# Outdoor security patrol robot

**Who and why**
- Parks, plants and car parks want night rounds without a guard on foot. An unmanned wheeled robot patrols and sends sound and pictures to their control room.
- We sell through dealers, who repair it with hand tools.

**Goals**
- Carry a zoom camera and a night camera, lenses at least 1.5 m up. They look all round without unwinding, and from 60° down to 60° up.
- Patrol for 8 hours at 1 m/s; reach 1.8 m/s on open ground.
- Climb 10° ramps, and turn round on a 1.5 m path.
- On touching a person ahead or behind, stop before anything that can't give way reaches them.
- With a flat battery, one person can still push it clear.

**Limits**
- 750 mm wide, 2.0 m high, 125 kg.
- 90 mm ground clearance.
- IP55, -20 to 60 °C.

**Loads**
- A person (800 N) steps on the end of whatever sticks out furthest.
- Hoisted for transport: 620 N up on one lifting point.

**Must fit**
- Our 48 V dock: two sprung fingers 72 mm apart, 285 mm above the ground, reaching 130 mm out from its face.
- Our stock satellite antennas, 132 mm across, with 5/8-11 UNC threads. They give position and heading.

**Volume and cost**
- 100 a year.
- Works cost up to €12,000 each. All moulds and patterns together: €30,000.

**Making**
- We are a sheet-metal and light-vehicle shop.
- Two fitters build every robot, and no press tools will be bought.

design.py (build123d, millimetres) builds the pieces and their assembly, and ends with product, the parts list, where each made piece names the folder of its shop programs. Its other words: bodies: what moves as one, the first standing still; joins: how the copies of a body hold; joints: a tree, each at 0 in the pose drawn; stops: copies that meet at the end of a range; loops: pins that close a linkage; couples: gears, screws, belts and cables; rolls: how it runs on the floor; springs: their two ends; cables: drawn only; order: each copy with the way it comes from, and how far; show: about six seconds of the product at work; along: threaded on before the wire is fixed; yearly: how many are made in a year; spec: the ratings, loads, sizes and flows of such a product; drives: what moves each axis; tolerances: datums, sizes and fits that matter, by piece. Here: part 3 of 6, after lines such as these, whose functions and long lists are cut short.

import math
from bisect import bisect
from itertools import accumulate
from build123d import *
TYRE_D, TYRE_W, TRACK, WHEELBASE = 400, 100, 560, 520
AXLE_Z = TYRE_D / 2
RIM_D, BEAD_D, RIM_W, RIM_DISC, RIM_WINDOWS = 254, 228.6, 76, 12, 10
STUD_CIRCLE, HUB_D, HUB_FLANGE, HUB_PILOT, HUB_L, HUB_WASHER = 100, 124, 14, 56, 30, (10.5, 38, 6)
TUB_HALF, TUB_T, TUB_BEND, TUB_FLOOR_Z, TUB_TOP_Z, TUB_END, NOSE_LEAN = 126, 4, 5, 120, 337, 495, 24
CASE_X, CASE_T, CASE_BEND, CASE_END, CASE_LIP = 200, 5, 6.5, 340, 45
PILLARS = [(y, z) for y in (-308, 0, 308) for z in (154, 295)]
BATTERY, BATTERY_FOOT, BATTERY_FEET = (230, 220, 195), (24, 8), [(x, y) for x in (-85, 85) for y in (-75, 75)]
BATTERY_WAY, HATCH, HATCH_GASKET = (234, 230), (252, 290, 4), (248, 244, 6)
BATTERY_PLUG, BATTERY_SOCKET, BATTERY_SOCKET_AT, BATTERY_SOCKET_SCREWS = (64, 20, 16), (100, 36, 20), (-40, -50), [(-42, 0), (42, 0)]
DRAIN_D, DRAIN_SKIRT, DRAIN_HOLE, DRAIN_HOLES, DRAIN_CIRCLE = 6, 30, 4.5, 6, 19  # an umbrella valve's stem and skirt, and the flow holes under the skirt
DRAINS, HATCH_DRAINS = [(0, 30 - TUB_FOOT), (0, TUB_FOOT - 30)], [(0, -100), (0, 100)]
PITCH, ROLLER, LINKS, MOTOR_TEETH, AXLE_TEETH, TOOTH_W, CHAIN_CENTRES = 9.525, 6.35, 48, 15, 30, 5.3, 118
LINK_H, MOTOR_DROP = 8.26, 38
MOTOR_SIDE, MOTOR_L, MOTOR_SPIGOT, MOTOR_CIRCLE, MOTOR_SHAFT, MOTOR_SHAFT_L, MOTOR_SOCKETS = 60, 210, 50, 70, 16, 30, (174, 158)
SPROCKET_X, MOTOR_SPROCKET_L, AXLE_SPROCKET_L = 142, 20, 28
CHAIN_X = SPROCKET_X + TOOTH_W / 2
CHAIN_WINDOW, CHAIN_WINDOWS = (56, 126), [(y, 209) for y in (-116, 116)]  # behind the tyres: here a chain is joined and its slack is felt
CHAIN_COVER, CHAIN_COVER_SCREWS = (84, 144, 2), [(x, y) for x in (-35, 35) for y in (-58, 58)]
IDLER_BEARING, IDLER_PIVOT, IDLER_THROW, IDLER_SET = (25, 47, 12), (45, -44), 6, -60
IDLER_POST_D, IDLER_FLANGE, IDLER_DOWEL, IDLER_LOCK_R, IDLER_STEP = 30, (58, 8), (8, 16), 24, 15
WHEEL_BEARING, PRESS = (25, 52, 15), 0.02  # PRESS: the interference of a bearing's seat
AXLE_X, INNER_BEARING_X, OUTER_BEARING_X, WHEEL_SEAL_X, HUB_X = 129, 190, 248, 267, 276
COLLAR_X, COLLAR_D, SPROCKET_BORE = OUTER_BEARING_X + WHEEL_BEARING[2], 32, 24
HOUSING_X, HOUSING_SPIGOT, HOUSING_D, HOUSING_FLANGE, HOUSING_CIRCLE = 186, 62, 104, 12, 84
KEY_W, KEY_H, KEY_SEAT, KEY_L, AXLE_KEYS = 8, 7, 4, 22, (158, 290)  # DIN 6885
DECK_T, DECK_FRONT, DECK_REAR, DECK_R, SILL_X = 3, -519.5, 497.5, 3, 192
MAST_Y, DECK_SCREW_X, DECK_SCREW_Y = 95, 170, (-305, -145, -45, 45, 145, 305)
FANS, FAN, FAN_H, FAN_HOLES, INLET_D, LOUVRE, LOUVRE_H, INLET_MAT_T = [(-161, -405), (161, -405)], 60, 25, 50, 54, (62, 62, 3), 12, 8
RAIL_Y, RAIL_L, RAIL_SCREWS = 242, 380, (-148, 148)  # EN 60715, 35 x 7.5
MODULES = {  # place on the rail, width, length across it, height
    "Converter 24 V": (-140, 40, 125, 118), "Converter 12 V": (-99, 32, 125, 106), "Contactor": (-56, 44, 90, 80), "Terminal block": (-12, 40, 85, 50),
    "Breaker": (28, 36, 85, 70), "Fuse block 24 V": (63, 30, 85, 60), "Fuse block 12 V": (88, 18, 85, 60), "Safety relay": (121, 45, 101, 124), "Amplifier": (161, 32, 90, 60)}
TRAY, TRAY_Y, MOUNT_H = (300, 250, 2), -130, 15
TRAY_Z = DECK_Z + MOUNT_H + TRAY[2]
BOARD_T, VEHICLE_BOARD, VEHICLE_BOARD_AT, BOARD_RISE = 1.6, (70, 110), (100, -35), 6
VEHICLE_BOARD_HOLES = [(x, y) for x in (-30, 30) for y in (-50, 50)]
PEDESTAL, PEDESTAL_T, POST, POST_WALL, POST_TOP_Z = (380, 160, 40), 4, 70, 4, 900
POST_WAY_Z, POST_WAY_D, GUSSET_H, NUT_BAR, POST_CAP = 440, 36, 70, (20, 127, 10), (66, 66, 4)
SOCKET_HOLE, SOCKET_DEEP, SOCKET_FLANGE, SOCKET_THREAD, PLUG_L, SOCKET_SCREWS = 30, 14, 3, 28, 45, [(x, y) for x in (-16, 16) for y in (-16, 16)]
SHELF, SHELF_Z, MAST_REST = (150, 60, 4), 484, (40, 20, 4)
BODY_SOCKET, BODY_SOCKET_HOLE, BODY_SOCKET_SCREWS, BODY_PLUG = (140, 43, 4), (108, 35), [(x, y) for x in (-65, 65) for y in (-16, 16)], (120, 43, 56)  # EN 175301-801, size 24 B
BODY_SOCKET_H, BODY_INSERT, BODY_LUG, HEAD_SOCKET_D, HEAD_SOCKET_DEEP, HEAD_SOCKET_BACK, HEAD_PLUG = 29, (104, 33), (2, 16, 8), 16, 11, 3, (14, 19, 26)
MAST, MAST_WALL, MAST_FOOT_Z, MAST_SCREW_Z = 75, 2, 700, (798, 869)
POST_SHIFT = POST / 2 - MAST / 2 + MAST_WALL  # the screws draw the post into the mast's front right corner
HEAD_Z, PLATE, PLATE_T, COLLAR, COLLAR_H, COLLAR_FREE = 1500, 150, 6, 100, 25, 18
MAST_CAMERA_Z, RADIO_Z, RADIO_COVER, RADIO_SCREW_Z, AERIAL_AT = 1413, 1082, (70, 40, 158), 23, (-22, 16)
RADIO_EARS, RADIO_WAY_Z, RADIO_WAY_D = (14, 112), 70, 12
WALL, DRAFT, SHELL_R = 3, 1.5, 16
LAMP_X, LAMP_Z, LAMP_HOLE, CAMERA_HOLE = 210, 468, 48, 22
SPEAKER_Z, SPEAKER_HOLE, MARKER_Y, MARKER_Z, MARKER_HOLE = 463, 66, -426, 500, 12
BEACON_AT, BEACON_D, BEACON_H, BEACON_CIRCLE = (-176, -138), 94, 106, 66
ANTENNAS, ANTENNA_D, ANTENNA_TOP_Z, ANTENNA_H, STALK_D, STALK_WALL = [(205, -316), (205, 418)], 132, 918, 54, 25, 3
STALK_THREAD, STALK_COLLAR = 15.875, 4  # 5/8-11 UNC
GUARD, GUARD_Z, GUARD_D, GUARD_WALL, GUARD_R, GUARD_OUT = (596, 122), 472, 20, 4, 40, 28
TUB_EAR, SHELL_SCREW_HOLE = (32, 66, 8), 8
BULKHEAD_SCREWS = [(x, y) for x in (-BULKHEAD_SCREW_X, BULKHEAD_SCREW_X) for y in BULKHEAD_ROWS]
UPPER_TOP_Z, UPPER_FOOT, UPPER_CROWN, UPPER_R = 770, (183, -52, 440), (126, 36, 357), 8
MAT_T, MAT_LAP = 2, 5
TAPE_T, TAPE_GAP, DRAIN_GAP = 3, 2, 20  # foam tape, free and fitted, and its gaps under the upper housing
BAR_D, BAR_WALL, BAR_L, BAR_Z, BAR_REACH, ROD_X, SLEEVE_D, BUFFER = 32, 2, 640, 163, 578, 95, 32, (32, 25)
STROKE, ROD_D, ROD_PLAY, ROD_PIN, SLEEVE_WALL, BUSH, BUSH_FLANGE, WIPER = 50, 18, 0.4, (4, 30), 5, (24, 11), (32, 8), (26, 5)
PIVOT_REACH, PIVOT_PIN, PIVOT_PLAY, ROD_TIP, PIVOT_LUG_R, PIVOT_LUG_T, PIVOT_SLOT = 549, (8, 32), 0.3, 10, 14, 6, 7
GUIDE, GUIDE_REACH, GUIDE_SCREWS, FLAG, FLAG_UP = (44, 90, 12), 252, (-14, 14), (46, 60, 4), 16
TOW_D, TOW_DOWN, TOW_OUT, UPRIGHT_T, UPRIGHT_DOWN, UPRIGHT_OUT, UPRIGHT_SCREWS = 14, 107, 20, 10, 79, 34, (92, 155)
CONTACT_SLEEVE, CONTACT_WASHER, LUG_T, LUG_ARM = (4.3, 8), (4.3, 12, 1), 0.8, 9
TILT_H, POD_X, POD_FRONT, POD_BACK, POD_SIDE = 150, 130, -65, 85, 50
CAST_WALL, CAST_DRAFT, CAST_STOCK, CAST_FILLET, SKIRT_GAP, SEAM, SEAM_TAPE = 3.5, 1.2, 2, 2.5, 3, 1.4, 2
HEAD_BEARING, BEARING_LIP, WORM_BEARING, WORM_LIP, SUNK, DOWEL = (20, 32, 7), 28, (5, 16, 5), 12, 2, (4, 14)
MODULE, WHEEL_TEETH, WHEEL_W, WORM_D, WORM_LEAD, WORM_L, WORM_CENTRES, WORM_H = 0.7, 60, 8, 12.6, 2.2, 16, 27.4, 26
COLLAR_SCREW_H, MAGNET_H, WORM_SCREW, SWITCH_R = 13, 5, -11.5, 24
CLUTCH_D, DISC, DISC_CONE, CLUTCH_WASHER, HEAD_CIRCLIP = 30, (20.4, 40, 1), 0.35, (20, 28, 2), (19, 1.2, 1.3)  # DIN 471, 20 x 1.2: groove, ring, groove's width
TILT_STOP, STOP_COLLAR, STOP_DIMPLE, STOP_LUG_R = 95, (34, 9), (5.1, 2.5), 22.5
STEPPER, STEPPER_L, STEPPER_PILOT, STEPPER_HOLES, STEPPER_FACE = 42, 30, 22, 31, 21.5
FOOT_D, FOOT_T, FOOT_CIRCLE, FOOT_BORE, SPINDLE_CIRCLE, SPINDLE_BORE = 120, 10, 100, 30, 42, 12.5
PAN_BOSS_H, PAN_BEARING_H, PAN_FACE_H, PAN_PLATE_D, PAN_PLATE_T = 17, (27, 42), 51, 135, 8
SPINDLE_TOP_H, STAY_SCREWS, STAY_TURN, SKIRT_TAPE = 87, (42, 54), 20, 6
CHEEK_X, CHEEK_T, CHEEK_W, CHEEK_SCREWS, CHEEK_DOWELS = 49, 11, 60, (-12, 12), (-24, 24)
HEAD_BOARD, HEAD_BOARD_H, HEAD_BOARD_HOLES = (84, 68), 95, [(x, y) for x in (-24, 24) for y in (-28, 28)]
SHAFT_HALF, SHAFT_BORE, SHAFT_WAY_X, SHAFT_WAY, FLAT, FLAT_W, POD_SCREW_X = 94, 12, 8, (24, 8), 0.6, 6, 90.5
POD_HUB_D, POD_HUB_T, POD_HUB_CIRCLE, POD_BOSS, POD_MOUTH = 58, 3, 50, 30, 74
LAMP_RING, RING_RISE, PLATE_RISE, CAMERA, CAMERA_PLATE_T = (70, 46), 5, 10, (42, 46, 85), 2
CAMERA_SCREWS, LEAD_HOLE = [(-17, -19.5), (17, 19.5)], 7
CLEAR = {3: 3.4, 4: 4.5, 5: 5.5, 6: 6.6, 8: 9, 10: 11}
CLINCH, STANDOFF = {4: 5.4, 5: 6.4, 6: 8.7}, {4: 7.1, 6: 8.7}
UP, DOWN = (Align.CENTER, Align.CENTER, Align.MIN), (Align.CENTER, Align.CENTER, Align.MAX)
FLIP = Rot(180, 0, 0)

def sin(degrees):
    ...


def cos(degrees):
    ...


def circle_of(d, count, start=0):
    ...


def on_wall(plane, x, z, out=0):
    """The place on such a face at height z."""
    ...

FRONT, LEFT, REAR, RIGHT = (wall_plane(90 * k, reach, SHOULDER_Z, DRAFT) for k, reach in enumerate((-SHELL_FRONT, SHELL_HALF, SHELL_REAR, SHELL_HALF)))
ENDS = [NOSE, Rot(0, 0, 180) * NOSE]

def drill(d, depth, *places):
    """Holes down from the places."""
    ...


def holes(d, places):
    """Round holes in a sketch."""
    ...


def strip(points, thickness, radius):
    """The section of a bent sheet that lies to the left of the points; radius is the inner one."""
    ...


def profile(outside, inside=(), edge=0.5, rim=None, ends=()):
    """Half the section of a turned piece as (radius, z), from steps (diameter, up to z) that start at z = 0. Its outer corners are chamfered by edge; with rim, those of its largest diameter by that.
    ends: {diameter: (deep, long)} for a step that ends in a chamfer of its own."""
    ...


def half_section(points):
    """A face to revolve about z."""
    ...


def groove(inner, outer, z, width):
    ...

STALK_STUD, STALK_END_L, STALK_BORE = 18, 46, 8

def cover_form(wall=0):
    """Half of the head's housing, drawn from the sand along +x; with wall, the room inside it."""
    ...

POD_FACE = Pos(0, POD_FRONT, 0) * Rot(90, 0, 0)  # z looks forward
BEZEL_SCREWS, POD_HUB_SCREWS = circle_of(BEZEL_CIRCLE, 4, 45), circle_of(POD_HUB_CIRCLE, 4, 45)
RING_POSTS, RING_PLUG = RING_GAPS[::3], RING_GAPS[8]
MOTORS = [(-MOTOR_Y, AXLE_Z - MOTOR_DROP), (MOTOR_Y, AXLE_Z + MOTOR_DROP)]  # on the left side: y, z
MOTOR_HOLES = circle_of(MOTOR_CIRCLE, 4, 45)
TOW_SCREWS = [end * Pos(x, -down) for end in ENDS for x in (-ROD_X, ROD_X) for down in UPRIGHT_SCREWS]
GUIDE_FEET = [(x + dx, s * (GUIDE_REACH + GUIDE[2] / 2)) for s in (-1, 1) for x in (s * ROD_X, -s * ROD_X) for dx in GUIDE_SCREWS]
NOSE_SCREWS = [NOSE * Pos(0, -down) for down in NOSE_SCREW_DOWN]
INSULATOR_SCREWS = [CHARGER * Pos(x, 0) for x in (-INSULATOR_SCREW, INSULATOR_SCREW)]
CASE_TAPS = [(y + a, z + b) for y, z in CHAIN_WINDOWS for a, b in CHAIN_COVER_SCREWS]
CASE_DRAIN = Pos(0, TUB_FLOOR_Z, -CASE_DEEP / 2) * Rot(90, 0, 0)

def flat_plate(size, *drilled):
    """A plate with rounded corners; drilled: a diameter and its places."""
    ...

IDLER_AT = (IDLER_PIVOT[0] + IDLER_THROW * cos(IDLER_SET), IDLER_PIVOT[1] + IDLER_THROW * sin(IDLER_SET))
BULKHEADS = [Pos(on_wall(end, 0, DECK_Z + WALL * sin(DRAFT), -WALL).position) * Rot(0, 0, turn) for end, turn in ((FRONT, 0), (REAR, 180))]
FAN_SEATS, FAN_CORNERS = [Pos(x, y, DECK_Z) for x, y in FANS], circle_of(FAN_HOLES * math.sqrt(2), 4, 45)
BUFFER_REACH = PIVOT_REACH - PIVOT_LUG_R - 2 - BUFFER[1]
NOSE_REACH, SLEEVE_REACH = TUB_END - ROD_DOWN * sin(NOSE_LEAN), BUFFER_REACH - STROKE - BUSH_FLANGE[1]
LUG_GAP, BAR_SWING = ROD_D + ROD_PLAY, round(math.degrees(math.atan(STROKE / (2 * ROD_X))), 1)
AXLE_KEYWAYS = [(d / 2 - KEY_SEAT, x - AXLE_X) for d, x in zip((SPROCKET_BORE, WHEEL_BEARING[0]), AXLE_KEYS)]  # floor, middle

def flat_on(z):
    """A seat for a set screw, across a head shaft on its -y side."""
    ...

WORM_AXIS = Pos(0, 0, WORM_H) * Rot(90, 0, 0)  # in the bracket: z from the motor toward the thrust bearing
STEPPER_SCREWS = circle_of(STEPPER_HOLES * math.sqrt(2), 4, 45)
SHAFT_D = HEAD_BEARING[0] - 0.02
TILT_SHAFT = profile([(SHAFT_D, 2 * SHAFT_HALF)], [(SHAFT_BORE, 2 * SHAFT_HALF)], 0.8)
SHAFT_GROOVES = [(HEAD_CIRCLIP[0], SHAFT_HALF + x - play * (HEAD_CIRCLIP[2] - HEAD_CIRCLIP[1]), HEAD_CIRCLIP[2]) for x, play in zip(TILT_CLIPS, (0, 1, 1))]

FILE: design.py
SHAFT_FLATS = [SHAFT_HALF + x for x in (-POD_SCREW_X, COLLAR_SCREW_H - CHEEK_X, POD_SCREW_X)]
STOP_X = CHEEK_X - 0.5 - STOP_COLLAR[1] / 2
SHAFT_DIMPLE = Pos(-HEAD_BEARING[0] / 2, 0, SHAFT_HALF + STOP_X) * Rot(0, -90, 0)


def make_tilt_shaft():
    """Its flats face -y; the cables leave it toward +x."""
    with BuildPart() as shaft:
        revolve(half_section(TILT_SHAFT), Axis.Z)
        for d, z, width in SHAFT_GROOVES:
            groove(d, SHAFT_D + 1, z, width)
        drill(*STOP_DIMPLE, SHAFT_DIMPLE)
        for z in SHAFT_FLATS:
            flat_on(z)
        with BuildSketch(Plane((0, 0, SHAFT_HALF + SHAFT_WAY_X), (0, 0, 1), (1, 0, 0))):
            SlotOverall(*SHAFT_WAY)
        extrude(amount=SHAFT_D, mode=Mode.SUBTRACT)
    return shaft.part


POD_HUB_X = POD_X - POD_SIDE - POD_HUB_T
POD_HUB_L = SHAFT_HALF + 1 - POD_HUB_X
POD_HUB = profile([(POD_HUB_D, POD_HUB_T), (POD_BOSS, POD_HUB_L)], [(HEAD_BEARING[0], POD_HUB_L)])


POD_HUB_TAP = Pos(0, -POD_BOSS / 2, POD_SCREW_X - POD_HUB_X) * Rot(90, 0, 0)


def make_pod_hub():
    with BuildPart() as hub:
        revolve(half_section(POD_HUB), Axis.Z)
        drill(CLEAR[3], POD_HUB_T, *[(x, y, POD_HUB_T) for x, y in POD_HUB_SCREWS])
        drill(4, 7, POD_HUB_TAP)
    return hub.part


def make_camera_plate():
    with BuildPart() as plate:
        with BuildSketch():
            Circle(LAMP_RING[0] / 2)
            holes(42, [(0, 0)])
            holes(CLEAR[3], RING_POSTS + CAMERA_SCREWS)
            holes(LEAD_HOLE, [RING_PLUG])  # for the lamp ring's lead
        extrude(amount=CAMERA_PLATE_T)
    return plate.part


STAY_H, STAY_T = SPINDLE_TOP_H + 7 - PAN_FACE_H, 1.5


def make_slip_ring_stay():
    """Turns the slip ring's rotor with the head."""
    section = Plane.YZ * strip([(-8, STAY_H), (30, STAY_H), (30, 0), (STAY_SCREWS[1] + 6, 0)], STAY_T, STAY_T)
    with BuildPart() as stay:
        extrude(section, 7.5, both=True)
        drill(7.2, STAY_T, (0, 0, STAY_H + STAY_T))
        drill(CLEAR[3], STAY_T, *[(0, y, STAY_T) for y in STAY_SCREWS])
    return stay.part


# ---------------------------------------------------------------- boards
def make_board(size, places):
    with BuildPart() as board:
        with BuildSketch():
            RectangleRounded(*size, 3)
            holes(3.2, places)
        extrude(amount=BOARD_T)
    return board.part


def make_vehicle_board():
    return make_board(VEHICLE_BOARD, VEHICLE_BOARD_HOLES)


def make_head_board():
    return make_board(HEAD_BOARD, HEAD_BOARD_HOLES)


def make_lamp_ring():
    with BuildPart() as board:
        with BuildSketch():
            Circle(LAMP_RING[0] / 2)
            holes(LAMP_RING[1], [(0, 0)])
            holes(3.2, RING_POSTS)
        extrude(amount=BOARD_T)
    return board.part


# ---------------------------------------------------------------- standard parts
CAP_HEAD = {3: (5.5, 2.5), 4: (7, 3), 5: (8.5, 4), 6: (10, 5), 8: (13, 6), 10: (16, 8)}  # ISO 4762: head, key
BUTTON_HEAD = {3: (5.7, 1.65, 2), 4: (7.6, 2.2, 2.5), 5: (9.5, 2.75, 3), 6: (10.5, 3.3, 4), 8: (14, 4.4, 5)}  # ISO 7380: head, height, key


def hexagon(flats, height, z=0, mode=Mode.ADD):
    with BuildSketch(Plane.XY.offset(z)) as outline:
        RegularPolygon(flats / 2, 6, major_radius=False)
    extrude(outline.sketch, height, mode=mode)


def make_screw(d, length, head, key=0):
    """head: its outline from the shank to the top."""
    tip = min(0.12 * d, 0.6)
    with BuildPart() as screw:
        revolve(half_section([(0, -length), (d / 2 - tip, -length), (d / 2, tip - length), *head, (0, head[-1][1])]), Axis.Z)
        if key:
            hexagon(key, -0.5 * key, head[-1][1], Mode.SUBTRACT)
    return screw.part


def make_cap_screw(d, length):
    head, key = CAP_HEAD[d]
    return make_screw(d, length, [(d / 2, 0), (head / 2, 0), (head / 2, 0.9 * d), (head / 2 - 0.1 * d, d)], key)


def make_button_screw(d, length):
    head, high, key = BUTTON_HEAD[d]
    return make_screw(d, length, [(d / 2, 0), (head / 2, 0), (head / 2, 0.15 * high), (0.45 * head, 0.4 * high), (0.62 * key, high)], key)


def make_hexagon_screw(d, length, flats, high):
    with BuildPart() as screw:
        add(make_screw(d, length, [(d / 2, 0)]))
        hexagon(flats, high)
    return screw.part


def make_countersunk_screw(d, length):
    return make_screw(d, length, [(d / 2, -0.62 * d), (1.12 * d, 0)], BUTTON_HEAD[d][2])


def make_set_screw(d, length):
    return make_screw(d, length, [(d / 2, 0)], d / 2)


def make_tapping_screw(d, length):
    with BuildPart() as screw:
        revolve(half_section([(0, -length), (0.1 * d, -length), (d / 2, 0.8 * d - length), (d / 2, 0), (0.95 * d, 0), (0.95 * d, 0.48 * d), (0.62 * d, 0.83 * d), (0, 0.83 * d)]), Axis.Z)
        with Locations((0, 0, 0.83 * d), Pos(0, 0, 0.83 * d) * Rot(0, 0, 90)):
            Box(d, 0.22 * d, 0.4 * d, align=DOWN, mode=Mode.SUBTRACT)
    return screw.part


def make_ring(bore, outside, height, z=0):
    """A washer, or with no bore a pin or disc."""
    with BuildPart() as ring:
        with Locations((0, 0, z)):
            Cylinder(outside / 2, height, align=UP)
        if bore:
            drill(bore, height, (0, 0, z + height))
    return ring.part


def make_nut(d, flats, height, collar=0):
    """A hexagon nut or standoff; collar is the height of a nylon insert."""
    with BuildPart() as nut:
        hexagon(flats, height)
        if collar:
            Cylinder(0.46 * flats, height + collar, align=UP)
        drill(d, height + collar, (0, 0, height + collar))
    return nut.part


def make_dome_nut():
    with BuildPart() as nut:
        hexagon(16, 8)
        Cylinder(7.6, 20, align=UP)
        fillet(nut.edges().group_by(Axis.Z)[-1], 7.3)
        drill(10, 12, FLIP)
    return nut.part


def make_clinch_nut(d):
    outside, high = {4: (7.9, 2), 5: (8.7, 2), 6: (11, 4)}[d]
    with BuildPart() as nut:
        Cylinder(outside / 2, high, align=UP)
        Cylinder(CLINCH[d] / 2, 0.9, align=DOWN)
        drill(d, high + 1, (0, 0, high))
    return nut.part


def make_studded_standoff(length, stud):
    with BuildPart() as standoff:
        hexagon(5.5, length)
        Cylinder(1.5, stud, align=DOWN)
        drill(3, length - 1, (0, 0, length))
    return standoff.part


def make_bearing_ring(size, outer):
    bore, outside, width = size
    split_d, edge = bore + 0.32 * (outside - bore), 0.4 if bore < 25 else 1
    near, far = (outside / 2, split_d / 2 + 0.25) if outer else (bore / 2, split_d / 2)
    step = -edge if outer else edge
    with BuildPart() as ring:
        revolve(half_section([(far, 0), (near + step, 0), (near, edge), (near, width - edge), (near + step, width), (far, width)]), Axis.Z)
    return ring.part


def make_lip_seal(size):
    """Its air side lies on z = 0."""
    d, outside, w = size
    r, h = d / 2, (outside - d) / 2
    case = [(0.93, 0), (1, 0.1), (1, 0.9), (0.93, 1), (0.76, 1), (0.72, 0.28)]
    lip = [(0.3, 0.28), (0.3, 0.95), (0.23, 0.95), (0, 0.72), (0.2, 0.28), (0.22, 0)]
    with BuildPart() as seal:
        revolve(half_section([(r + a * h, b * w) for a, b in case] + [(r + a * w, b * w) for a, b in lip]), Axis.Z)
    return seal.part


def make_shaft_circlip(seat, thickness, wide, lug, hole, gap):
    """DIN 471, in its groove. seat: the groove's diameter; wide: the ring opposite its gap."""
    r, across = seat / 2, (gap + lug) / 2
    with BuildPart() as clip:
        with BuildSketch() as flat:
            with Locations((0, 0.2 * wide)):
                Circle(r + 0.8 * wide)
            with Locations((0, -0.6 * r)):
                Rectangle(gap + 2 * lug, r + lug, align=(Align.CENTER, Align.MAX))
            Circle(r + lug, mode=Mode.INTERSECT)
            Circle(r, mode=Mode.SUBTRACT)
            Rectangle(gap, seat, align=(Align.CENTER, Align.MAX), mode=Mode.SUBTRACT)
            fillet(flat.vertices(), 0.15 * wide)
            holes(hole, [(s * across, -math.sqrt((r + lug - hole) ** 2 - across ** 2)) for s in (-1, 1)])
        extrude(amount=thickness)
    return clip.part


def make_head_circlip():
    return make_shaft_circlip(*HEAD_CIRCLIP[:2], 2.6, 4, 2, 3.6)


def make_bore_circlip(seat, thickness, wide, lug, hole, gap):
    """DIN 472, likewise."""
    r, reach = seat / 2, seat / 2 - lug + hole
    turn = math.degrees(math.asin((gap / 2 + hole) / reach))
    with BuildPart() as clip:
        with BuildSketch() as flat:
            Circle(r + wide)
            with Locations((0, -0.2 * wide)):
                Circle(r - 0.8 * wide, mode=Mode.SUBTRACT)
            with Locations(*[Rot(0, 0, s * turn) * Pos(-s * gap / 4, -r) for s in (-1, 1)]):
                Rectangle(2 * hole + gap / 2, 2 * lug)
            Circle(r, mode=Mode.INTERSECT)
            Rectangle(gap, seat, align=(Align.CENTER, Align.MAX), mode=Mode.SUBTRACT)
            fillet(flat.vertices(), 0.2 * wide)
            holes(hole, [(s * reach * sin(turn), -reach * cos(turn)) for s in (-1, 1)])
        extrude(amount=thickness)
    return clip.part


def make_disc_spring():
    """DIN 2093 C; its cone is 1.3 high when free, and is drawn as the circlip holds it down."""
    bore, outside, t = DISC
    with BuildPart() as disc:
        revolve(half_section([(outside / 2, 0), (outside / 2, t), (bore / 2, DISC_CONE + t), (bore / 2, DISC_CONE)]), Axis.Z)
    return disc.part


def make_spring_pin(d, length):
    """ISO 8752, as it sits in its hole."""
    with BuildPart() as pin:
        Cylinder(d / 2, length)
        chamfer(pin.edges().filter_by(GeomType.CIRCLE), 0.1 * d)
        Cylinder(0.3 * d, length, mode=Mode.SUBTRACT)
        Box(d, 0.12 * d, length, align=(Align.MIN, Align.CENTER, Align.CENTER), mode=Mode.SUBTRACT)
    return pin.part


def make_key():
    with BuildPart() as key:
        with BuildSketch():
            SlotOverall(KEY_L, KEY_W)
        extrude(amount=KEY_H)
    return key.part


# ---------------------------------------------------------------- bought units
RIM_SEAT = HUB_X + HUB_FLANGE - TRACK / 2  # from the tyre's middle plane


def make_tyre():
    outer, bead, flange, half = TYRE_D / 2, BEAD_D / 2, RIM_D / 2, TYRE_W / 2
    with BuildPart() as tyre:
        with BuildSketch(Plane.XZ):
            with BuildLine():
                for s in (-1, 1):
                    Polyline((bead + 14, s * (RIM_W / 2 - 8)), (bead, s * (RIM_W / 2 - 9)), (bead, s * RIM_W / 2), (flange + 0.5, s * RIM_W / 2), (flange + 3, s * (half - 6)))
                    ThreePointArc((flange + 3, s * (half - 6)), (157, s * half), (outer - 17, s * (half - 5)))
                    ThreePointArc((outer - 17, s * (half - 5)), (outer - 7, s * (half - 11)), (outer - 2, s * (half - 22)))
                    ThreePointArc((bead + 14, s * (RIM_W / 2 - 8)), (160, s * (half - 6)), (outer - 10, s * (half - 24)))
                ThreePointArc((outer - 2, half - 22), (outer, 0), (outer - 2, 22 - half))
                Line((outer - 10, half - 24), (outer - 10, 24 - half))
            make_face()
            with Locations(*[(outer, z) for z in (-24, -9, 9, 24)]):
                Rectangle(9, 3.5, mode=Mode.SUBTRACT)
        revolve(axis=Axis.Z)
        with PolarLocations(outer - 6, 30):  # tread notches in the shoulders
            with Locations(*[Pos(0, 0, s * (half - 10)) * Rot(0, -45 * s, 0) for s in (-1, 1)]):
                Box(6, 4, 24, mode=Mode.SUBTRACT)
    return tyre.part


def make_rim():
    bead, flange, half, face = BEAD_D / 2, RIM_D / 2, RIM_W / 2, RIM_SEAT + RIM_DISC
    barrel = [(flange, -half - 6), (flange, -half), (bead, -half), (bead, -20), (106, -14), (106, 14), (bead, 20), (bead, half), (flange, half), (flange, half + 5), (flange - 3, half + 8), (119, half + 7), (111, half + 3), (108, 33)]
    disc = [(100, 29), (78, 29), (62, face), (HUB_PILOT / 2, face), (HUB_PILOT / 2, RIM_SEAT), (64, RIM_SEAT), (78, 19), (101, 19), (101, -16), (109.5, -22), (109.5, -half - 4), (122, -half - 6)]
    with BuildPart() as rim:
        revolve(half_section(barrel + disc), Axis.Z)
        with BuildSketch(mode=Mode.PRIVATE) as window:
            Polygon((66, -10), (98, -20), (98, 20), (66, 10), align=None)
            fillet(window.vertices(), 9)
        with BuildSketch():
            with PolarLocations(0, RIM_WINDOWS):
                add(window.sketch)
        extrude(amount=half, mode=Mode.SUBTRACT)
        drill(CLEAR[10], RIM_DISC, *[(x, y, face) for x, y in circle_of(STUD_CIRCLE, 4, 45)])
        with Locations(Pos(0, 0, 36) * Rot(0, 0, 180 / RIM_WINDOWS) * Pos(105, 0) * Rot(0, -35, 0)):
            Cylinder(3.5, 22)  # valve
    return rim.part


def make_vent_mat(slot):
    """Behind a vent: it lets air through and keeps spray out."""
    _, start, end, width = slot
    with BuildPart() as mat:
        with BuildSketch():
            SlotOverall(end - start + 2 * MAT_LAP, width + 2 * MAT_LAP)
        extrude(amount=MAT_T)
    return mat.part


def make_gasket(size):
    """Foam tape laid round an opening. size: outside, and the tape's width."""
    w, length, wide = size
    with BuildPart() as gasket:
        with BuildSketch():
            RectangleRounded(w, length, wide + 3)
            RectangleRounded(w - 2 * wide, length - 2 * wide, 3, mode=Mode.SUBTRACT)
        extrude(amount=TAPE_T)
    return gasket.part


def make_housing_gasket():
    """One corner's tape, about the housing's middle; water drains through the gaps between the four."""
    half, front, rear = UPPER_FOOT
    with BuildPart() as gasket:
        add(make_gasket((2 * half, rear - front, 5)))
        with Locations((DRAIN_GAP / 2, DRAIN_GAP / 2)):
            Box(half, rear, TAPE_T, align=Align.MIN, mode=Mode.INTERSECT)
    return gasket.part


def make_tape(wide, length):
    with BuildPart() as tape:
        Box(wide, length, TAPE_T, align=UP)
    return tape.part


def make_skirt_gasket():
    """Round the pan hub's plate; the head's covers squeeze it by 1 to 2.3."""
    return make_ring(PAN_PLATE_D, PAN_PLATE_D + 2 * SKIRT_TAPE, PAN_PLATE_T)


def make_cover_gasket():
    """On the rim of one of the head's covers; the other squeezes it 30%."""
    outer, room = cover_form(), cover_form(CAST_WALL)
    with BuildPart() as gasket:
        add(outer)
        add(room, mode=Mode.SUBTRACT)
        Box(SEAM_TAPE, 2 * PLATE, 4 * TILT_H, mode=Mode.INTERSECT)
    return gasket.part


def make_hub_cap():
    r = HUB_PILOT / 2
    bead = [(r, 2), (r - 0.45, 1.7), (r - 0.45, 1.1), (r + 0.1, 0)]
    with BuildPart() as cap:
        revolve(half_section([*bead, (32, 0), (31, 18), (25, 26), (0, 28), (0, 26), (24, 24), (r, 17)]), Axis.Z)
    return cap.part


def make_gear_motor():
    """Its flange lies on z = 0: gearbox, motor, brake and encoder follow toward -z; the plugs face +x."""
    with BuildPart() as motor:
        for start, end in ((0, 16), (60, MOTOR_L)):
            with BuildSketch(Plane.XY.offset(-start)):
                RectangleRounded(MOTOR_SIDE, MOTOR_SIDE, 5)
            extrude(amount=start - end)
        Cylinder(MOTOR_SIDE / 2 - 1, 61, align=DOWN)
        Cylinder(MOTOR_SPIGOT / 2, 3, align=UP)
        with Locations(*[Pos(MOTOR_SIDE / 2, 0, -z) * Rot(0, 90, 0) for z in MOTOR_SOCKETS]):
            Cylinder(7, 24, align=UP)
        drill(MOTOR_SHAFT + 0.1, 23, (0, 0, 3))
        drill(5, 13, *MOTOR_HOLES)
    return motor.part


MOTOR_KEY, SPROCKET_SCREW_Z = (5, MOTOR_SHAFT / 2 + 2), 11  # width, top


def make_gear_motor_shaft():
    with BuildPart() as shaft:
        with Locations((0, 0, -19.9)):
            Cylinder(MOTOR_SHAFT / 2, 19.9 + MOTOR_SHAFT_L, align=UP)
        with Locations((0, 0, MOTOR_SHAFT_L - 13)):
            Box(MOTOR_KEY[1], MOTOR_KEY[0], 22, align=(Align.MIN, Align.CENTER, Align.CENTER))
    return shaft.part


def pitch_radius(teeth):
    return PITCH / 2 / sin(180 / teeth)

def make_sprocket(teeth, hub, length, bore, key, key_top):
    """ISO 606 teeth, centred on z = 0; a gap and the keyway point along +x."""
    p, seat, t = pitch_radius(teeth), 0.505 * ROLLER + 0.05, 70 - 45 / teeth
    tip, end = p + 2, (p - seat * cos(t), seat * sin(t))
    with BuildSketch() as gap:
        with BuildLine():
            ThreePointArc(end, (p - seat, 0), (end[0], -end[1]))
            Polyline((end[0], -end[1]), (tip + 0.5, -end[1] - 1.6), (tip + 0.5, end[1] + 1.6), end)
        make_face()
    with BuildPart() as sprocket:
        with BuildSketch(Plane.XY.offset(-TOOTH_W / 2)):
            Circle(tip)
            with PolarLocations(0, teeth):
                add(gap.sketch, mode=Mode.SUBTRACT)
        extrude(amount=TOOTH_W)
        Cylinder(hub / 2, length - TOOTH_W / 2, align=UP)
        Cylinder(bore / 2, 3 * length, mode=Mode.SUBTRACT)
        Box(key_top, key, 3 * length, align=(Align.MIN, Align.CENTER, Align.CENTER), mode=Mode.SUBTRACT)
        if teeth == MOTOR_TEETH:
            drill(5, hub / 2, Pos(hub / 2, 0, SPROCKET_SCREW_Z) * Rot(0, 90, 0))
    return sprocket.part


CHAIN_LEAN = math.degrees(math.asin((pitch_radius(MOTOR_TEETH) - pitch_radius(AXLE_TEETH)) / CHAIN_CENTRES))
CHAIN_RUN = CHAIN_CENTRES * cos(CHAIN_LEAN) / PITCH  # in pitches


def make_chain():
    """The motor's sprocket turns about the origin, the axle's about +x; the idler bends the run at -y inward."""
    wheels = [(Vector(0, 0), pitch_radius(MOTOR_TEETH)), (Vector(CHAIN_CENTRES, 0), pitch_radius(AXLE_TEETH)), (Vector(IDLER_AT), -math.hypot((IDLER_BEARING[1] + LINK_H) / 2, PITCH / 2))]
    runs = list(zip(wheels, wheels[1:] + wheels[:1]))
    turns = [math.degrees(math.atan2((b - a).Y, (b - a).X) + math.acos((ra - rb) / (b - a).length)) for (a, ra), (b, rb) in runs]  # from a wheel's middle to where its run leaves it
    pins, s = [], 0  # s: pitches to the next pin
    for ((a, ra), (b, rb)), turn, onward in zip(runs, turns, turns[1:] + turns[:1]):
        side, step = Vector(cos(turn), sin(turn)), 2 * math.degrees(math.asin(PITCH / 2 / rb))
        start, run = a + side * ra, b - a + side * (rb - ra)
        straight, wrap = run.length / PITCH, (turn - onward) % math.copysign(360, rb) / step
        while s < straight + wrap and len(pins) < LINKS:
            pins.append(start + run * (s / straight) if s < straight else b + side.rotate(Axis.Z, (straight - s) * step) * rb)
            s += 1
        s -= straight + wrap
    links = [Location((p + q) / 2, (0, 0, math.degrees(math.atan2(q.Y - p.Y, q.X - p.X)))) for p, q in zip(pins, pins[1:] + pins[:1])]
    with BuildPart() as chain:
        with BuildSketch():
            with Locations(*pins):
                Circle(ROLLER / 2)
        extrude(amount=4.4, both=True)
        for first, z, thick in ((0, 2.86, 1.3), (1, 4.3, 1.05)):  # inner and outer plates
            with BuildSketch(Plane.XY.offset(z), Plane.XY.offset(-z - thick)):
                with Locations(*links[first::2]):
                    SlotCenterToCenter(PITCH, LINK_H)
            extrude(amount=thick)
    return chain.part


def make_battery():
    """Its feet hold it above the tub's floor."""
    w, length, high = BATTERY
    with BuildPart() as battery:
        with BuildSketch(Plane.XY.offset(high)):
            RectangleRounded(w, length, 10)
        extrude(amount=BATTERY_FOOT[1] - high)
        with Locations(*BATTERY_FEET):
            Cylinder(BATTERY_FOOT[0] / 2, BATTERY_FOOT[1], align=UP)
        with Locations((*BATTERY_SOCKET_AT, high)):
            Box(*BATTERY_PLUG, align=UP)
        chamfer(battery.edges().group_by(Axis.Z)[-1], 3)
        drill(8, 15, *[Pos(p) * FLIP for p in BATTERY_FEET])
    return battery.part


def make_battery_socket():
    """It hangs from z = 0; its contacts float by 2 and find the pack's plug as the hatch is drawn up."""
    w, deep, high = BATTERY_PLUG
    with BuildPart() as socket:
        Box(*BATTERY_SOCKET, align=DOWN)
        with Locations((0, 0, -BATTERY_SOCKET[2])):
            Box(w + 4, deep + 4, high - 3, align=UP, mode=Mode.SUBTRACT)
        drill(5, 12, *BATTERY_SOCKET_SCREWS)
    return socket.part


def make_contact_lug():
    """A ring lug bent square: its barrel stands beside the screw, toward +x."""
    with BuildPart() as lug:
        with BuildSketch():
            SlotCenterPoint((LUG_ARM / 2, 0), (0, 0), 8.5)
            holes(CONTACT_SLEEVE[0], [(0, 0)])
        extrude(amount=LUG_T)
        with Locations((LUG_ARM, 0)):
            Cylinder(3, 14, align=UP)
    return lug.part


def make_cable_saddle():
    """A cable tie goes through its bridge."""
    with BuildPart() as saddle:
        Box(24, 12, 8, align=UP)
        with Locations((-8, 0, 4), (8, 0, 4)):
            Box(2, 6, 8, mode=Mode.SUBTRACT)
        drill(5, 8, (0, 0, 8))
    return saddle.part


def make_cased_unit(size, ears, fins=0):
    """A unit in a metal case, on a base with screw ears."""
    with BuildPart() as unit:
        Box(*size, align=UP)
        fillet(unit.edges().filter_by(Axis.Z), 3)
        Box(*[max(size[k] - 8, 2 * max(e[k] for e in ears) + 12) for k in (0, 1)], 2, align=UP)
        if fins:
            with Locations((0, 0, size[2])):
                with GridLocations((size[0] - 12) / fins, 0, fins, 1):
                    Box(6, size[1], 7, align=DOWN, mode=Mode.SUBTRACT)
        drill(CLEAR[4], 2, *[(x, y, 2) for x, y in ears])
    return unit.part


def make_rail():
    with BuildPart() as rail:
        with BuildSketch(Plane.YZ):
            for w, z, h, mode in ((27, 0, 7.5, Mode.ADD), (35, 6.5, 1, Mode.ADD), (25, 1, 7.5, Mode.SUBTRACT)):
                with Locations((0, z + h / 2)):
                    Rectangle(w, h, mode=mode)
        extrude(amount=RAIL_L / 2, both=True)
        drill(CLEAR[4], 1, *[(x, 0, 1) for x in RAIL_SCREWS])
    return rail.part


def make_rail_module(name):
    """It clips over the rail's lips; its terminals are on its two shoulders."""
    _, w, across, high = MODULES[name]
    with BuildPart() as module:
        with BuildSketch(Plane.YZ):
            for length, z, top, mode in ((across, 4, high - 14, Mode.ADD), (45, 4, high, Mode.ADD), (33.8, 4, 7.5, Mode.SUBTRACT), (35, 6.5, 7.5, Mode.SUBTRACT)):
                with Locations((0, (z + top) / 2)):
                    Rectangle(length, top - z, mode=mode)
        extrude(amount=w / 2, both=True)
    return module.part


def make_rubber_mount():
    with BuildPart() as mount:
        Cylinder(7.5, MOUNT_H, align=UP)
        drill(4, 6, FLIP, (0, 0, MOUNT_H))
    return mount.part


def make_grommet(hole, bore, sheet, lip):
    with BuildPart() as grommet:
        with Locations((0, 0, -sheet / 2)):
            Cylinder(hole / 2 + lip, sheet + 2 * lip)
            Cylinder(bore / 2, sheet + 2 * lip, mode=Mode.SUBTRACT)
        groove(hole, hole + 3 * lip, -sheet, sheet)
    return grommet.part


def make_fitting(barrel, deep, *face):
    """A round fitting on a panel at z = 0: its barrel goes through, face is the outline of what stands in front."""
    with BuildPart() as fitting:
        revolve(half_section([(0, -deep), (barrel / 2, -deep), (barrel / 2, 0), *face, (0, face[-1][1])]), Axis.Z)
    return fitting.part


def make_drain_valve():
    """Its skirt lies under the flow holes at z = 0, and the bead on its stem behind the sheet. Water's weight opens it, spray shuts it."""
    stem, skirt = DRAIN_D / 2 + 0.1, DRAIN_SKIRT / 2
    bead = [(0, -TUB_T - 4), (stem - 1, -TUB_T - 4), (stem + 0.7, -TUB_T - 1), (stem + 0.7, -TUB_T), (stem, -TUB_T)]
    with BuildPart() as valve:
        revolve(half_section([*bead, (stem, 1.4), (skirt - 2, 0), (skirt, 0), (skirt, 0.5), (stem, 2.5), (0, 2.5)]), Axis.Z)
    return valve.part


def make_ring_nut(d):
    with BuildPart() as nut:
        Cylinder(d / 2 + 5, 6, align=UP)
        with PolarLocations(d / 2 + 5, 6):
            Box(3, 4, 6, align=UP, mode=Mode.SUBTRACT)
        drill(d, 6, (0, 0, 6))
    return nut.part


def make_headlamp():
    return make_fitting(LAMP_HOLE, 42, (36, 0), (36, 6), (33, 10), (27, 10), (27, 5), (22, 5), (16, -8))


def make_headlamp_lens():
    with BuildPart() as lens:
        with BuildSketch(Plane.XZ):
            with BuildLine():
                Polyline((0, 17), (0, 5), (27, 5), (27, 9))
                RadiusArc((27, 9), (0, 17), -49.6)
            make_face()
        revolve(axis=Axis.Z)
    return lens.part


def make_speaker():
    with BuildPart() as speaker:
        add(make_fitting(SPEAKER_HOLE, 40, (42, 0), (42, 3), (39, 6), (35, 6), (35, 5)))
        for d in (12, 28, 44, 60):  # grille
            groove(d, d + 7, 3, 3)
    return speaker.part


def make_side_marker():
    with BuildPart() as marker:
        with BuildSketch():
            SlotOverall(64, 28)
        extrude(amount=10)
        fillet(marker.edges().group_by(Axis.Z)[-1], 7)
        Cylinder(MARKER_HOLE / 2, 12, align=DOWN)
    return marker.part


BEACON_BASE = 20


def make_beacon_base():
    with BuildPart() as base:
        Cylinder(BEACON_D / 2 + 1, BEACON_BASE, align=UP)
        chamfer(base.edges().group_by(Axis.Z)[-1], 1.5)
        with Locations((0, 0, BEACON_BASE)):
            Cylinder(16, 55, align=UP)  # the lamp's column
        drill(5, 12, *[Pos(p) * FLIP for p in circle_of(BEACON_CIRCLE, 3)])
    return base.part


def make_beacon_dome():
    high = BEACON_H - BEACON_BASE
    with BuildPart() as dome:
        Cone(BEACON_D / 2 - 1, BEACON_D / 2 - 4, high, align=UP)
        fillet(dome.edges().group_by(Axis.Z)[-1], 12)
        drill(BEACON_D - 16, high - 6, FLIP)
        for z in range(10, 70, 12):  # lens rings
            groove(BEACON_D - 4 - 6 * z / high, BEACON_D, z, 2)
    return dome.part


def make_antenna():
    r = ANTENNA_D / 2
    with BuildPart() as antenna:
        with BuildSketch(Plane.XZ):
            with BuildLine():
                Polyline((0, ANTENNA_H), (0, 0), (17, 0), (20, 12), (32, 25), (r - 2, 29), (r, 31), (r, 35))
                ThreePointArc((r, 35), (r * 0.62, ANTENNA_H - 5), (0, ANTENNA_H))
            make_face()
        revolve(axis=Axis.Z)
        drill(STALK_THREAD, STALK_STUD + 2, FLIP)
    return antenna.part


def make_fan():
    with BuildPart() as fan:
        with BuildSketch():
            RectangleRounded(FAN, FAN, 4)
            holes(FAN - 4, [(0, 0)])
            holes(4.2, FAN_CORNERS)
        extrude(amount=FAN_H)
        Cylinder(13, FAN_H, align=UP)
        with Locations((0, 0, FAN_H - 1), Pos(0, 0, FAN_H - 1) * Rot(0, 0, 90)):
            Box(FAN - 2, 3, 2)
        with PolarLocations(19, 7):
            with Locations(Pos(0, 0, 11) * Rot(35, 0, 0)):
                Box(15, 12, 1.2)
    return fan.part


def make_inlet_louvre():
    """It hangs under a fan, on the deck at z = 0, and holds the filter mat."""
    with BuildPart() as louvre:
        add(flat_plate(LOUVRE, (CLEAR[5], FAN_CORNERS)))
        Cylinder(INLET_D / 2 + 2, LOUVRE_H, align=UP)
        drill(INLET_D, LOUVRE_H - 2, FLIP)
        with BuildSketch():
            with GridLocations(0, 6, 1, 8):
                Rectangle(INLET_D, 4.5)
            Circle(INLET_D / 2 - 1, mode=Mode.INTERSECT)
        extrude(amount=LOUVRE_H, mode=Mode.SUBTRACT)
    return louvre.part


def make_switch_body():
    """22 mm panel switch: collar, barrel and contact blocks."""
    with BuildPart() as switch:
        Cylinder(14.75, 11, align=UP)
        Cylinder(11, 47, align=DOWN)
        drill(18.3, 6, (0, 0, 11))
    return switch.part


def make_stop_head():
    with BuildPart() as head:
        with Locations((0, 0, 20)):
            Cylinder(20, 19, align=UP)
        fillet(head.edges().group_by(Axis.Z)[-1], 9)
        with Locations((0, 0, 5)):
            Cylinder(9.1, 16, align=UP)
    return head.part


def make_key_barrel():
    with BuildPart() as barrel:
        with Locations((0, 0, 5)):
            Cylinder(9.1, 12, align=UP)
        with Locations((0, 0, 17)):
            Box(2, 9, 12, mode=Mode.SUBTRACT)
    return barrel.part


def make_mast_camera():
    with BuildPart() as camera:
        with BuildSketch():
            RectangleRounded(38, 50, 4)
        extrude(amount=4)
        Cylinder(11.9, 18, align=DOWN)
        drill(16, 1.5, (0, 0, 4))
    return camera.part


def make_radio():
    """Its back lies on the mast at y = 0, as the cover's does."""
    w = RADIO_COVER[0] - 2 * WALL
    with BuildPart() as radio:
        with Locations((0, 0, WALL + 2)):
            Box(w - 10, 2, RADIO_EARS[1] + 4, align=(Align.CENTER, Align.MAX, Align.MIN))
            with Locations((AERIAL_AT[0], 0, 0)):
                Box(16, 26, 20, align=(Align.CENTER, Align.MAX, Align.MIN))
        with Locations((0, 0, RADIO_SCREW_Z - 3.5)):
            Box(w, 28, 80, align=(Align.CENTER, Align.MAX, Align.MIN))
        drill(CLEAR[4], 2, *[Pos(0, -2, z) * Rot(90, 0, 0) for z in RADIO_EARS])
        drill(4, 8, *[Pos(s * w / 2, -10, RADIO_SCREW_Z) * Rot(0, 90 * s, 0) for s in (-1, 1)])
        drill(6.35, 8, Pos(AERIAL_AT[0], -AERIAL_AT[1], WALL + 2) * FLIP)
        drill(RADIO_WAY_D + 5, 6, Pos(0, 0, RADIO_WAY_Z) * Rot(-90, 0, 0))  # its socket
    return radio.part


def make_mast_socket():
    with BuildPart() as socket:
        add(flat_plate((40, 40, SOCKET_FLANGE), (CLEAR[3], SOCKET_SCREWS)))
        Cylinder(SOCKET_HOLE / 2 - 0.2, SOCKET_DEEP, align=DOWN)
        Cylinder(SOCKET_THREAD / 2, SOCKET_FLANGE + 14, align=UP)
    return socket.part


def make_mast_plug():
    with BuildPart() as plug:
        Cylinder(17, PLUG_L, align=UP)
        chamfer(plug.edges().group_by(Axis.Z)[-1], 2)
        drill(SOCKET_THREAD, 14, FLIP)
    return plug.part


def make_head_socket():
    """Its flange lies on the head's plate at z = 0; its nose looks down into the mast."""
    with BuildPart() as socket:
        add(make_fitting(HEAD_SOCKET_D, HEAD_SOCKET_DEEP, (10, 0), (10, HEAD_SOCKET_BACK)))
        Cylinder(HEAD_PLUG[0] / 2, HEAD_SOCKET_DEEP + 10, align=DOWN)
    return socket.part


def make_head_plug():
    with BuildPart() as plug:
        Cylinder(HEAD_PLUG[1] / 2, HEAD_PLUG[2], align=UP)
        chamfer(plug.edges().group_by(Axis.Z)[-1], 2)
        drill(HEAD_PLUG[0], 8, FLIP)
    return plug.part


def make_body_socket():
    with BuildPart() as socket:
        add(flat_plate(BODY_SOCKET, (CLEAR[4], BODY_SOCKET_SCREWS)))
        Box(BODY_PLUG[0] - 4, BODY_PLUG[1], BODY_SOCKET_H, align=UP)
        with Locations((0, 0, -SOCKET_DEEP)):  # the insert
            Box(*BODY_INSERT, BODY_SOCKET_H + 2 * SOCKET_DEEP, align=UP)
        lug, top = BODY_PLUG[0] / 2 + BODY_LUG[0], BODY_SOCKET_H + BODY_LUG[2]
        with BuildSketch(Plane.XZ):  # a spring latch at each end snaps over the hood's lug
            Polygon((lug + 0.2, 0), (lug + 1.2, 0), (lug + 1.2, top + 4), (lug + 0.2, top + 4), (lug - 0.6, top + 1), (lug - 0.6, top), (lug + 0.2, top), align=None)
            mirror(about=Plane.YZ)
        extrude(amount=BODY_LUG[1] / 2, both=True)
    return socket.part


def make_body_plug():
    with BuildPart() as plug:
        Box(*BODY_PLUG, align=UP)
        fillet(plug.edges().filter_by(Axis.Z), 5)
        Box(BODY_PLUG[0] + 2 * BODY_LUG[0], *BODY_LUG[1:], align=UP)
        Box(*BODY_INSERT, SOCKET_DEEP, align=UP, mode=Mode.SUBTRACT)
    return plug.part


def make_aerial():
    return make_fitting(6.35, 6, (5, 0), (5, 30), (3.5, 36), (2.5, 195))


def make_tube_plug():
    # Its ribs, which the tube squeezes by 0.6, are drawn as a plain barrel
    return make_fitting(BAR_D - 2 * BAR_WALL + 0.6, 16, (BAR_D / 2, 0), (BAR_D / 2, 4), (12, 9), (6, 11))


def make_stepper():
    """NEMA 17: its flange lies on z = 0; the socket faces +y."""
    with BuildPart() as motor:
        Box(STEPPER, STEPPER, STEPPER_L, align=DOWN)
        chamfer(motor.edges().filter_by(Axis.Z), 4.5)
        Cylinder(STEPPER_PILOT / 2, 2, align=UP)
        with Locations((0, STEPPER / 2, 7 - STEPPER_L)):
            Box(12, 6, 8)
        drill(5.1, 12, (0, 0, 2))
        drill(3, 4, *STEPPER_SCREWS)
    return motor.part


def make_stepper_shaft():
    with BuildPart() as shaft:
        with Locations((0, 0, -9.9)):
            Cylinder(2.49, 31.9, align=UP)
        with Locations((0, 2, 7)):
            Box(5, 2, 15, align=(Align.CENTER, Align.MIN, Align.MIN), mode=Mode.SUBTRACT)
    return shaft.part


def make_home_switch():
    """Its screw is at the origin; it looks toward +y."""
    with BuildPart() as switch:
        with Locations((0, 1.5, 0)):
            Box(12, 12, 7, align=UP)
        drill(CLEAR[3], 7, (0, 0, 7))
    return switch.part


def make_slip_ring():
    return make_fitting(SPINDLE_BORE - 0.06, 20, (9, 0), (9, 2), (3.55, 2), (3.55, -6))


def make_camera():
    """A zoom block: its front lies on z = 0, its lens points to +z."""
    with BuildPart() as camera:
        Box(*CAMERA, align=DOWN)
        Cylinder(20, 24, align=UP)
        drill(33, 2, (0, 0, 24))
        drill(3, 6, *CAMERA_SCREWS)
    return camera.part


# ---------------------------------------------------------------- places
TURNS = [Rot(0, 0, 0), Rot(0, 0, 180)]  # the chassis is the same turned end for end
WHEELS = ["front left", "rear left", "rear right", "front right"]
DRIVES = [(turn, y, z, math.copysign(WHEELBASE / 2, y)) for turn in TURNS for y, z in MOTORS]
SIDE_AXES = [turn * Plane((0, 0, 0), (0, 1, 0), (1, 0, 0)).location for turn in TURNS]  # z outward from the robot's middle
HOUSINGS = [turn * SIDE_AXES[0] * Pos(axle, AXLE_Z) for turn, _, _, axle in DRIVES]
GEAR_MOTORS = [turn * Plane((TUB_HALF - TUB_T, y, z), (0, y, 0), (1, 0, 0)).location for turn, y, z, _ in DRIVES]
CHAINS = [turn * Plane((0, y, z), (0, axle - y, AXLE_Z - z), (1, 0, 0)).location for turn, y, z, axle in DRIVES]
PINIONS = [c * Rot(0, 0, 90 - CHAIN_LEAN) for c in CHAINS]
AXLES = [c * Pos(CHAIN_CENTRES, 0) * Rot(0, 0, 90 - CHAIN_LEAN - (-CHAIN_RUN % 1) * 360 / AXLE_TEETH) for c in CHAINS]
IDLER_SCREWS = [c * Pos(IDLER_PIVOT) for c in CHAINS]
IDLERS = [p * Rot(0, 0, IDLER_SET) * Pos(IDLER_THROW, 0) for p in IDLER_SCREWS]
BUMPERS = [turn * Plane((0, 0, BAR_Z), (1, 0, 0), (0, -1, 0)).location for turn in TURNS]  # z outward from the robot's middle, y up
BARS, RODS = [b * Pos(0, 0, BAR_REACH) * Rot(0, 90, 0) for b in BUMPERS], [b * Pos(x, 0) for b in BUMPERS for x in (-ROD_X, ROD_X)]
PIVOTS = [r * Pos(0, 0, PIVOT_REACH) * Rot(90, 0, 0) for r in RODS]  # y toward the bar
HATCH_Z = TUB_FLOOR_Z - TAPE_GAP
GUARDS = [on_wall(end, 0, GUARD_Z) for end in (FRONT, REAR)]
TRAY_TOP = Pos(0, TRAY_Y, TRAY_Z)
POST_AT = Pos(POST_SHIFT, MAST_Y + POST_SHIFT)
SOCKET_Z = POST_TOP_Z + POST_CAP[2]
PLUG_Z = SOCKET_Z + SOCKET_FLANGE + 2
SHELF_AT = POST_AT * Pos(0, (POST + SHELF[1]) / 2, SHELF_Z)
RADIO = Pos(0, MAST_Y - MAST / 2, RADIO_Z)
HEAD = Pos(0, MAST_Y, HEAD_Z)
PAN = HEAD * Pos(0, 0, PAN_FACE_H) * Rot(0, 0, 180)
TILT = HEAD * Plane((-CHEEK_X, 0, TILT_H), (0, 0, -1), (1, 0, 0)).location
JOINTS = [PAN, TILT]  # z along the axis, from the face that the worm bracket stands on; x toward the worm
STAY, STOP = PAN * Rot(0, 0, STAY_TURN), TILT * Pos(0, 0, CHEEK_X + STOP_X - STOP_COLLAR[1] / 2)
WORMS = [j * Pos(WORM_CENTRES, 0) * WORM_AXIS for j in JOINTS]
CHEEKS = [HEAD * turn * Plane((-CHEEK_X, 0, TILT_H), (0, 1, 0), (1, 0, 0)).location for turn in TURNS]
HEAD_BOARD_SEAT = CHEEKS[1] * Pos(0, HEAD_BOARD_H - TILT_H)
PODS = [HEAD * Pos(s * POD_X, 0, TILT_H) * Rot(0, 90 - 90 * s, 0) for s in (1, -1)]
POD_HUBS = [p * Pos(POD_HUB_X - POD_X, 0, 0) * Rot(0, 90, 0) for p in PODS]
BEZELS = [HEAD * Pos(s * POD_X, 0, TILT_H) * POD_FACE for s in (1, -1)]
RING_BACK = RING_RISE + BOARD_T
CAMERA_BACK = RING_BACK + PLATE_RISE + CAMERA_PLATE_T


def out(places, *heights):
    """Each place, moved along its own z."""
    return [p * Pos(0, 0, z) for p in places for z in heights]


def under(places, depth):
    """Each place, turned over and so far behind its face."""
    return [p * Pos(0, 0, -depth) * FLIP for p in places]


def spread(places, points, z=0):
    return [p * Pos(x, y, z) for p in places for x, y in points]


PLACES = {
    "Tub side": out(SIDE_AXES, TUB_HALF - TUB_T),
    "Tub floor": [Pos()],
    "Tub nut": under(INSULATOR_SCREWS, TUB_T),
    "Tub ear": spread(BULKHEADS, BULKHEAD_SCREWS[1::2], -DECK_T - TUB_EAR[2]),
    "Drain valve": under(spread([Pos()], DRAINS, TUB_FLOOR_Z), 0) + [p * CASE_DRAIN for p in out(SIDE_AXES, CASE_X)] + under(spread([Pos()], HATCH_DRAINS, HATCH_Z), HATCH[2]),
    "Cable saddle": under(NOSE_SCREWS, TUB_T),
    "Saddle screw": NOSE_SCREWS,
    "Case pillar": spread(SIDE_AXES, PILLARS, TUB_HALF),
    "Inner pillar screw, thread lock": under(spread(SIDE_AXES, PILLARS, TUB_HALF), TUB_T),
    "Outer pillar screw, thread lock": spread(SIDE_AXES, PILLARS, CASE_X),
    "Chain case": out(SIDE_AXES, CASE_X),
    "Case wall": out(SIDE_AXES, CASE_X),
    "Case gasket": out(SIDE_AXES, TUB_HALF),
    "Case nut": under([turn * Pos(DECK_SCREW_X, y, TUB_TOP_Z) for turn in TURNS for y in DECK_SCREW_Y], CASE_T),
    "Chain cover": spread(SIDE_AXES, CHAIN_WINDOWS, CASE_X),
    "Chain cover screw": spread(SIDE_AXES, CASE_TAPS, CASE_X + CHAIN_COVER[2]),
    "Gear motor": GEAR_MOTORS,
    "Gear motor shaft": out(PINIONS, TUB_HALF - TUB_T),
    "Motor screw, thread lock": spread(GEAR_MOTORS, MOTOR_HOLES, TUB_T),
    "Motor sprocket": under(PINIONS, -CHAIN_X),
    "Sprocket set screw": [p * Pos(MOTOR_KEY[1] + 8, 0, CHAIN_X - SPROCKET_SCREW_Z) * Rot(0, 90, 0) for p in PINIONS],
    "Chain": out(CHAINS, CHAIN_X),
    "Idler post": under(IDLERS, CASE_T - CASE_X),
    "Idler bearing outer ring": out(IDLERS, CHAIN_X - IDLER_BEARING[2] / 2),
    "Idler bearing inner ring": out(IDLERS, CHAIN_X - IDLER_BEARING[2] / 2),
    "Idler circlip": under(IDLERS, IDLER_BEARING[2] / 2 - CHAIN_X),
    "Idler dowel": out(IDLER_SCREWS, TUB_HALF - TUB_T),
    "Idler washer": out(IDLER_SCREWS, CASE_X),
    "Idler screw": out(IDLER_SCREWS, CASE_X + 2),
    "Idler lock screw": spread(IDLER_SCREWS, [(IDLER_LOCK_R, 0)], CASE_X),
    "Bearing housing": out(HOUSINGS, HOUSING_X),
    "Housing screw, thread lock": under(spread(HOUSINGS, circle_of(HOUSING_CIRCLE, 4), CASE_X), CASE_T),
    "Wheel bearing outer ring": out(HOUSINGS, INNER_BEARING_X, OUTER_BEARING_X),
    "Wheel bearing inner ring": out(HOUSINGS, INNER_BEARING_X, OUTER_BEARING_X),
    "Bearing spacer": out(HOUSINGS, INNER_BEARING_X + WHEEL_BEARING[2]),
    "Housing circlip": out(HOUSINGS, COLLAR_X),
    "Axle seal": under(HOUSINGS, -WHEEL_SEAL_X - 7),
    "Axle": out(AXLES, AXLE_X),
    "Axle key": [a * Plane((floor, 0, AXLE_X + z), (0, 0, 1), (1, 0, 0)).location for a in AXLES for floor, z in AXLE_KEYWAYS],
    "Sprocket spacer": out(AXLES, SPROCKET_X + AXLE_SPROCKET_L),
    "Axle sprocket": out(AXLES, CHAIN_X),
    "Axle nut, thread lock": under(AXLES, -SPROCKET_X),
    "Wheel hub": out(AXLES, HUB_X),
    "Wheel stud": under(spread(AXLES, circle_of(STUD_CIRCLE, 4, 45)), -HUB_X),
    "Hub washer": out(AXLES, HUB_X + HUB_L),
    "Hub screw, thread lock": out(AXLES, HUB_X + HUB_L + HUB_WASHER[2]),
    "Rim": out(AXLES, TRACK / 2),
    "Tyre": out(AXLES, TRACK / 2),
    "Wheel nut": spread(AXLES, circle_of(STUD_CIRCLE, 4, 45), HUB_X + HUB_FLANGE + RIM_DISC),
    "Hub cap": out(AXLES, HUB_X + HUB_FLANGE + RIM_DISC),
    "Tow bar": [end * Pos(0, -TOW_DOWN, TOW_OUT) * Rot(0, 90, 0) for end in ENDS],
    "Tow upright": [end * SIDE_AXES[0] * Pos(0, 0, x - UPRIGHT_T / 2) for end in ENDS for x in (-ROD_X, ROD_X)],
    "Rod sleeve": out(RODS, NOSE_REACH),
    "Tow screw": under(TOW_SCREWS, TUB_T),
    "Rod guide": out(RODS, GUIDE_REACH),
    "Guide screw": under(spread([Pos()], GUIDE_FEET, TUB_FLOOR_Z), 0),
    "Rod bush": out(RODS, SLEEVE_REACH - BUSH[1], GUIDE_REACH + GUIDE[2] - BUSH[1]),
    "Rod wiper": under(out(RODS, SLEEVE_REACH + BUSH_FLANGE[1]), 0),
    "Bumper bar": BARS,
    "Pivot lug": out(PIVOTS[::2], LUG_GAP / 2, -LUG_GAP / 2 - PIVOT_LUG_T),
    "Slotted lug": out(PIVOTS[1::2], LUG_GAP / 2, -LUG_GAP / 2 - PIVOT_LUG_T),
    "Pivot pin": PIVOTS,
    "Bumper plug": [b * turn * Pos(0, 0, BAR_L / 2) for b in BARS for turn in (Pos(), FLIP)],
    "Bumper rod": out(RODS, GUIDE_REACH),
    "Bumper buffer": out(RODS, BUFFER_REACH),
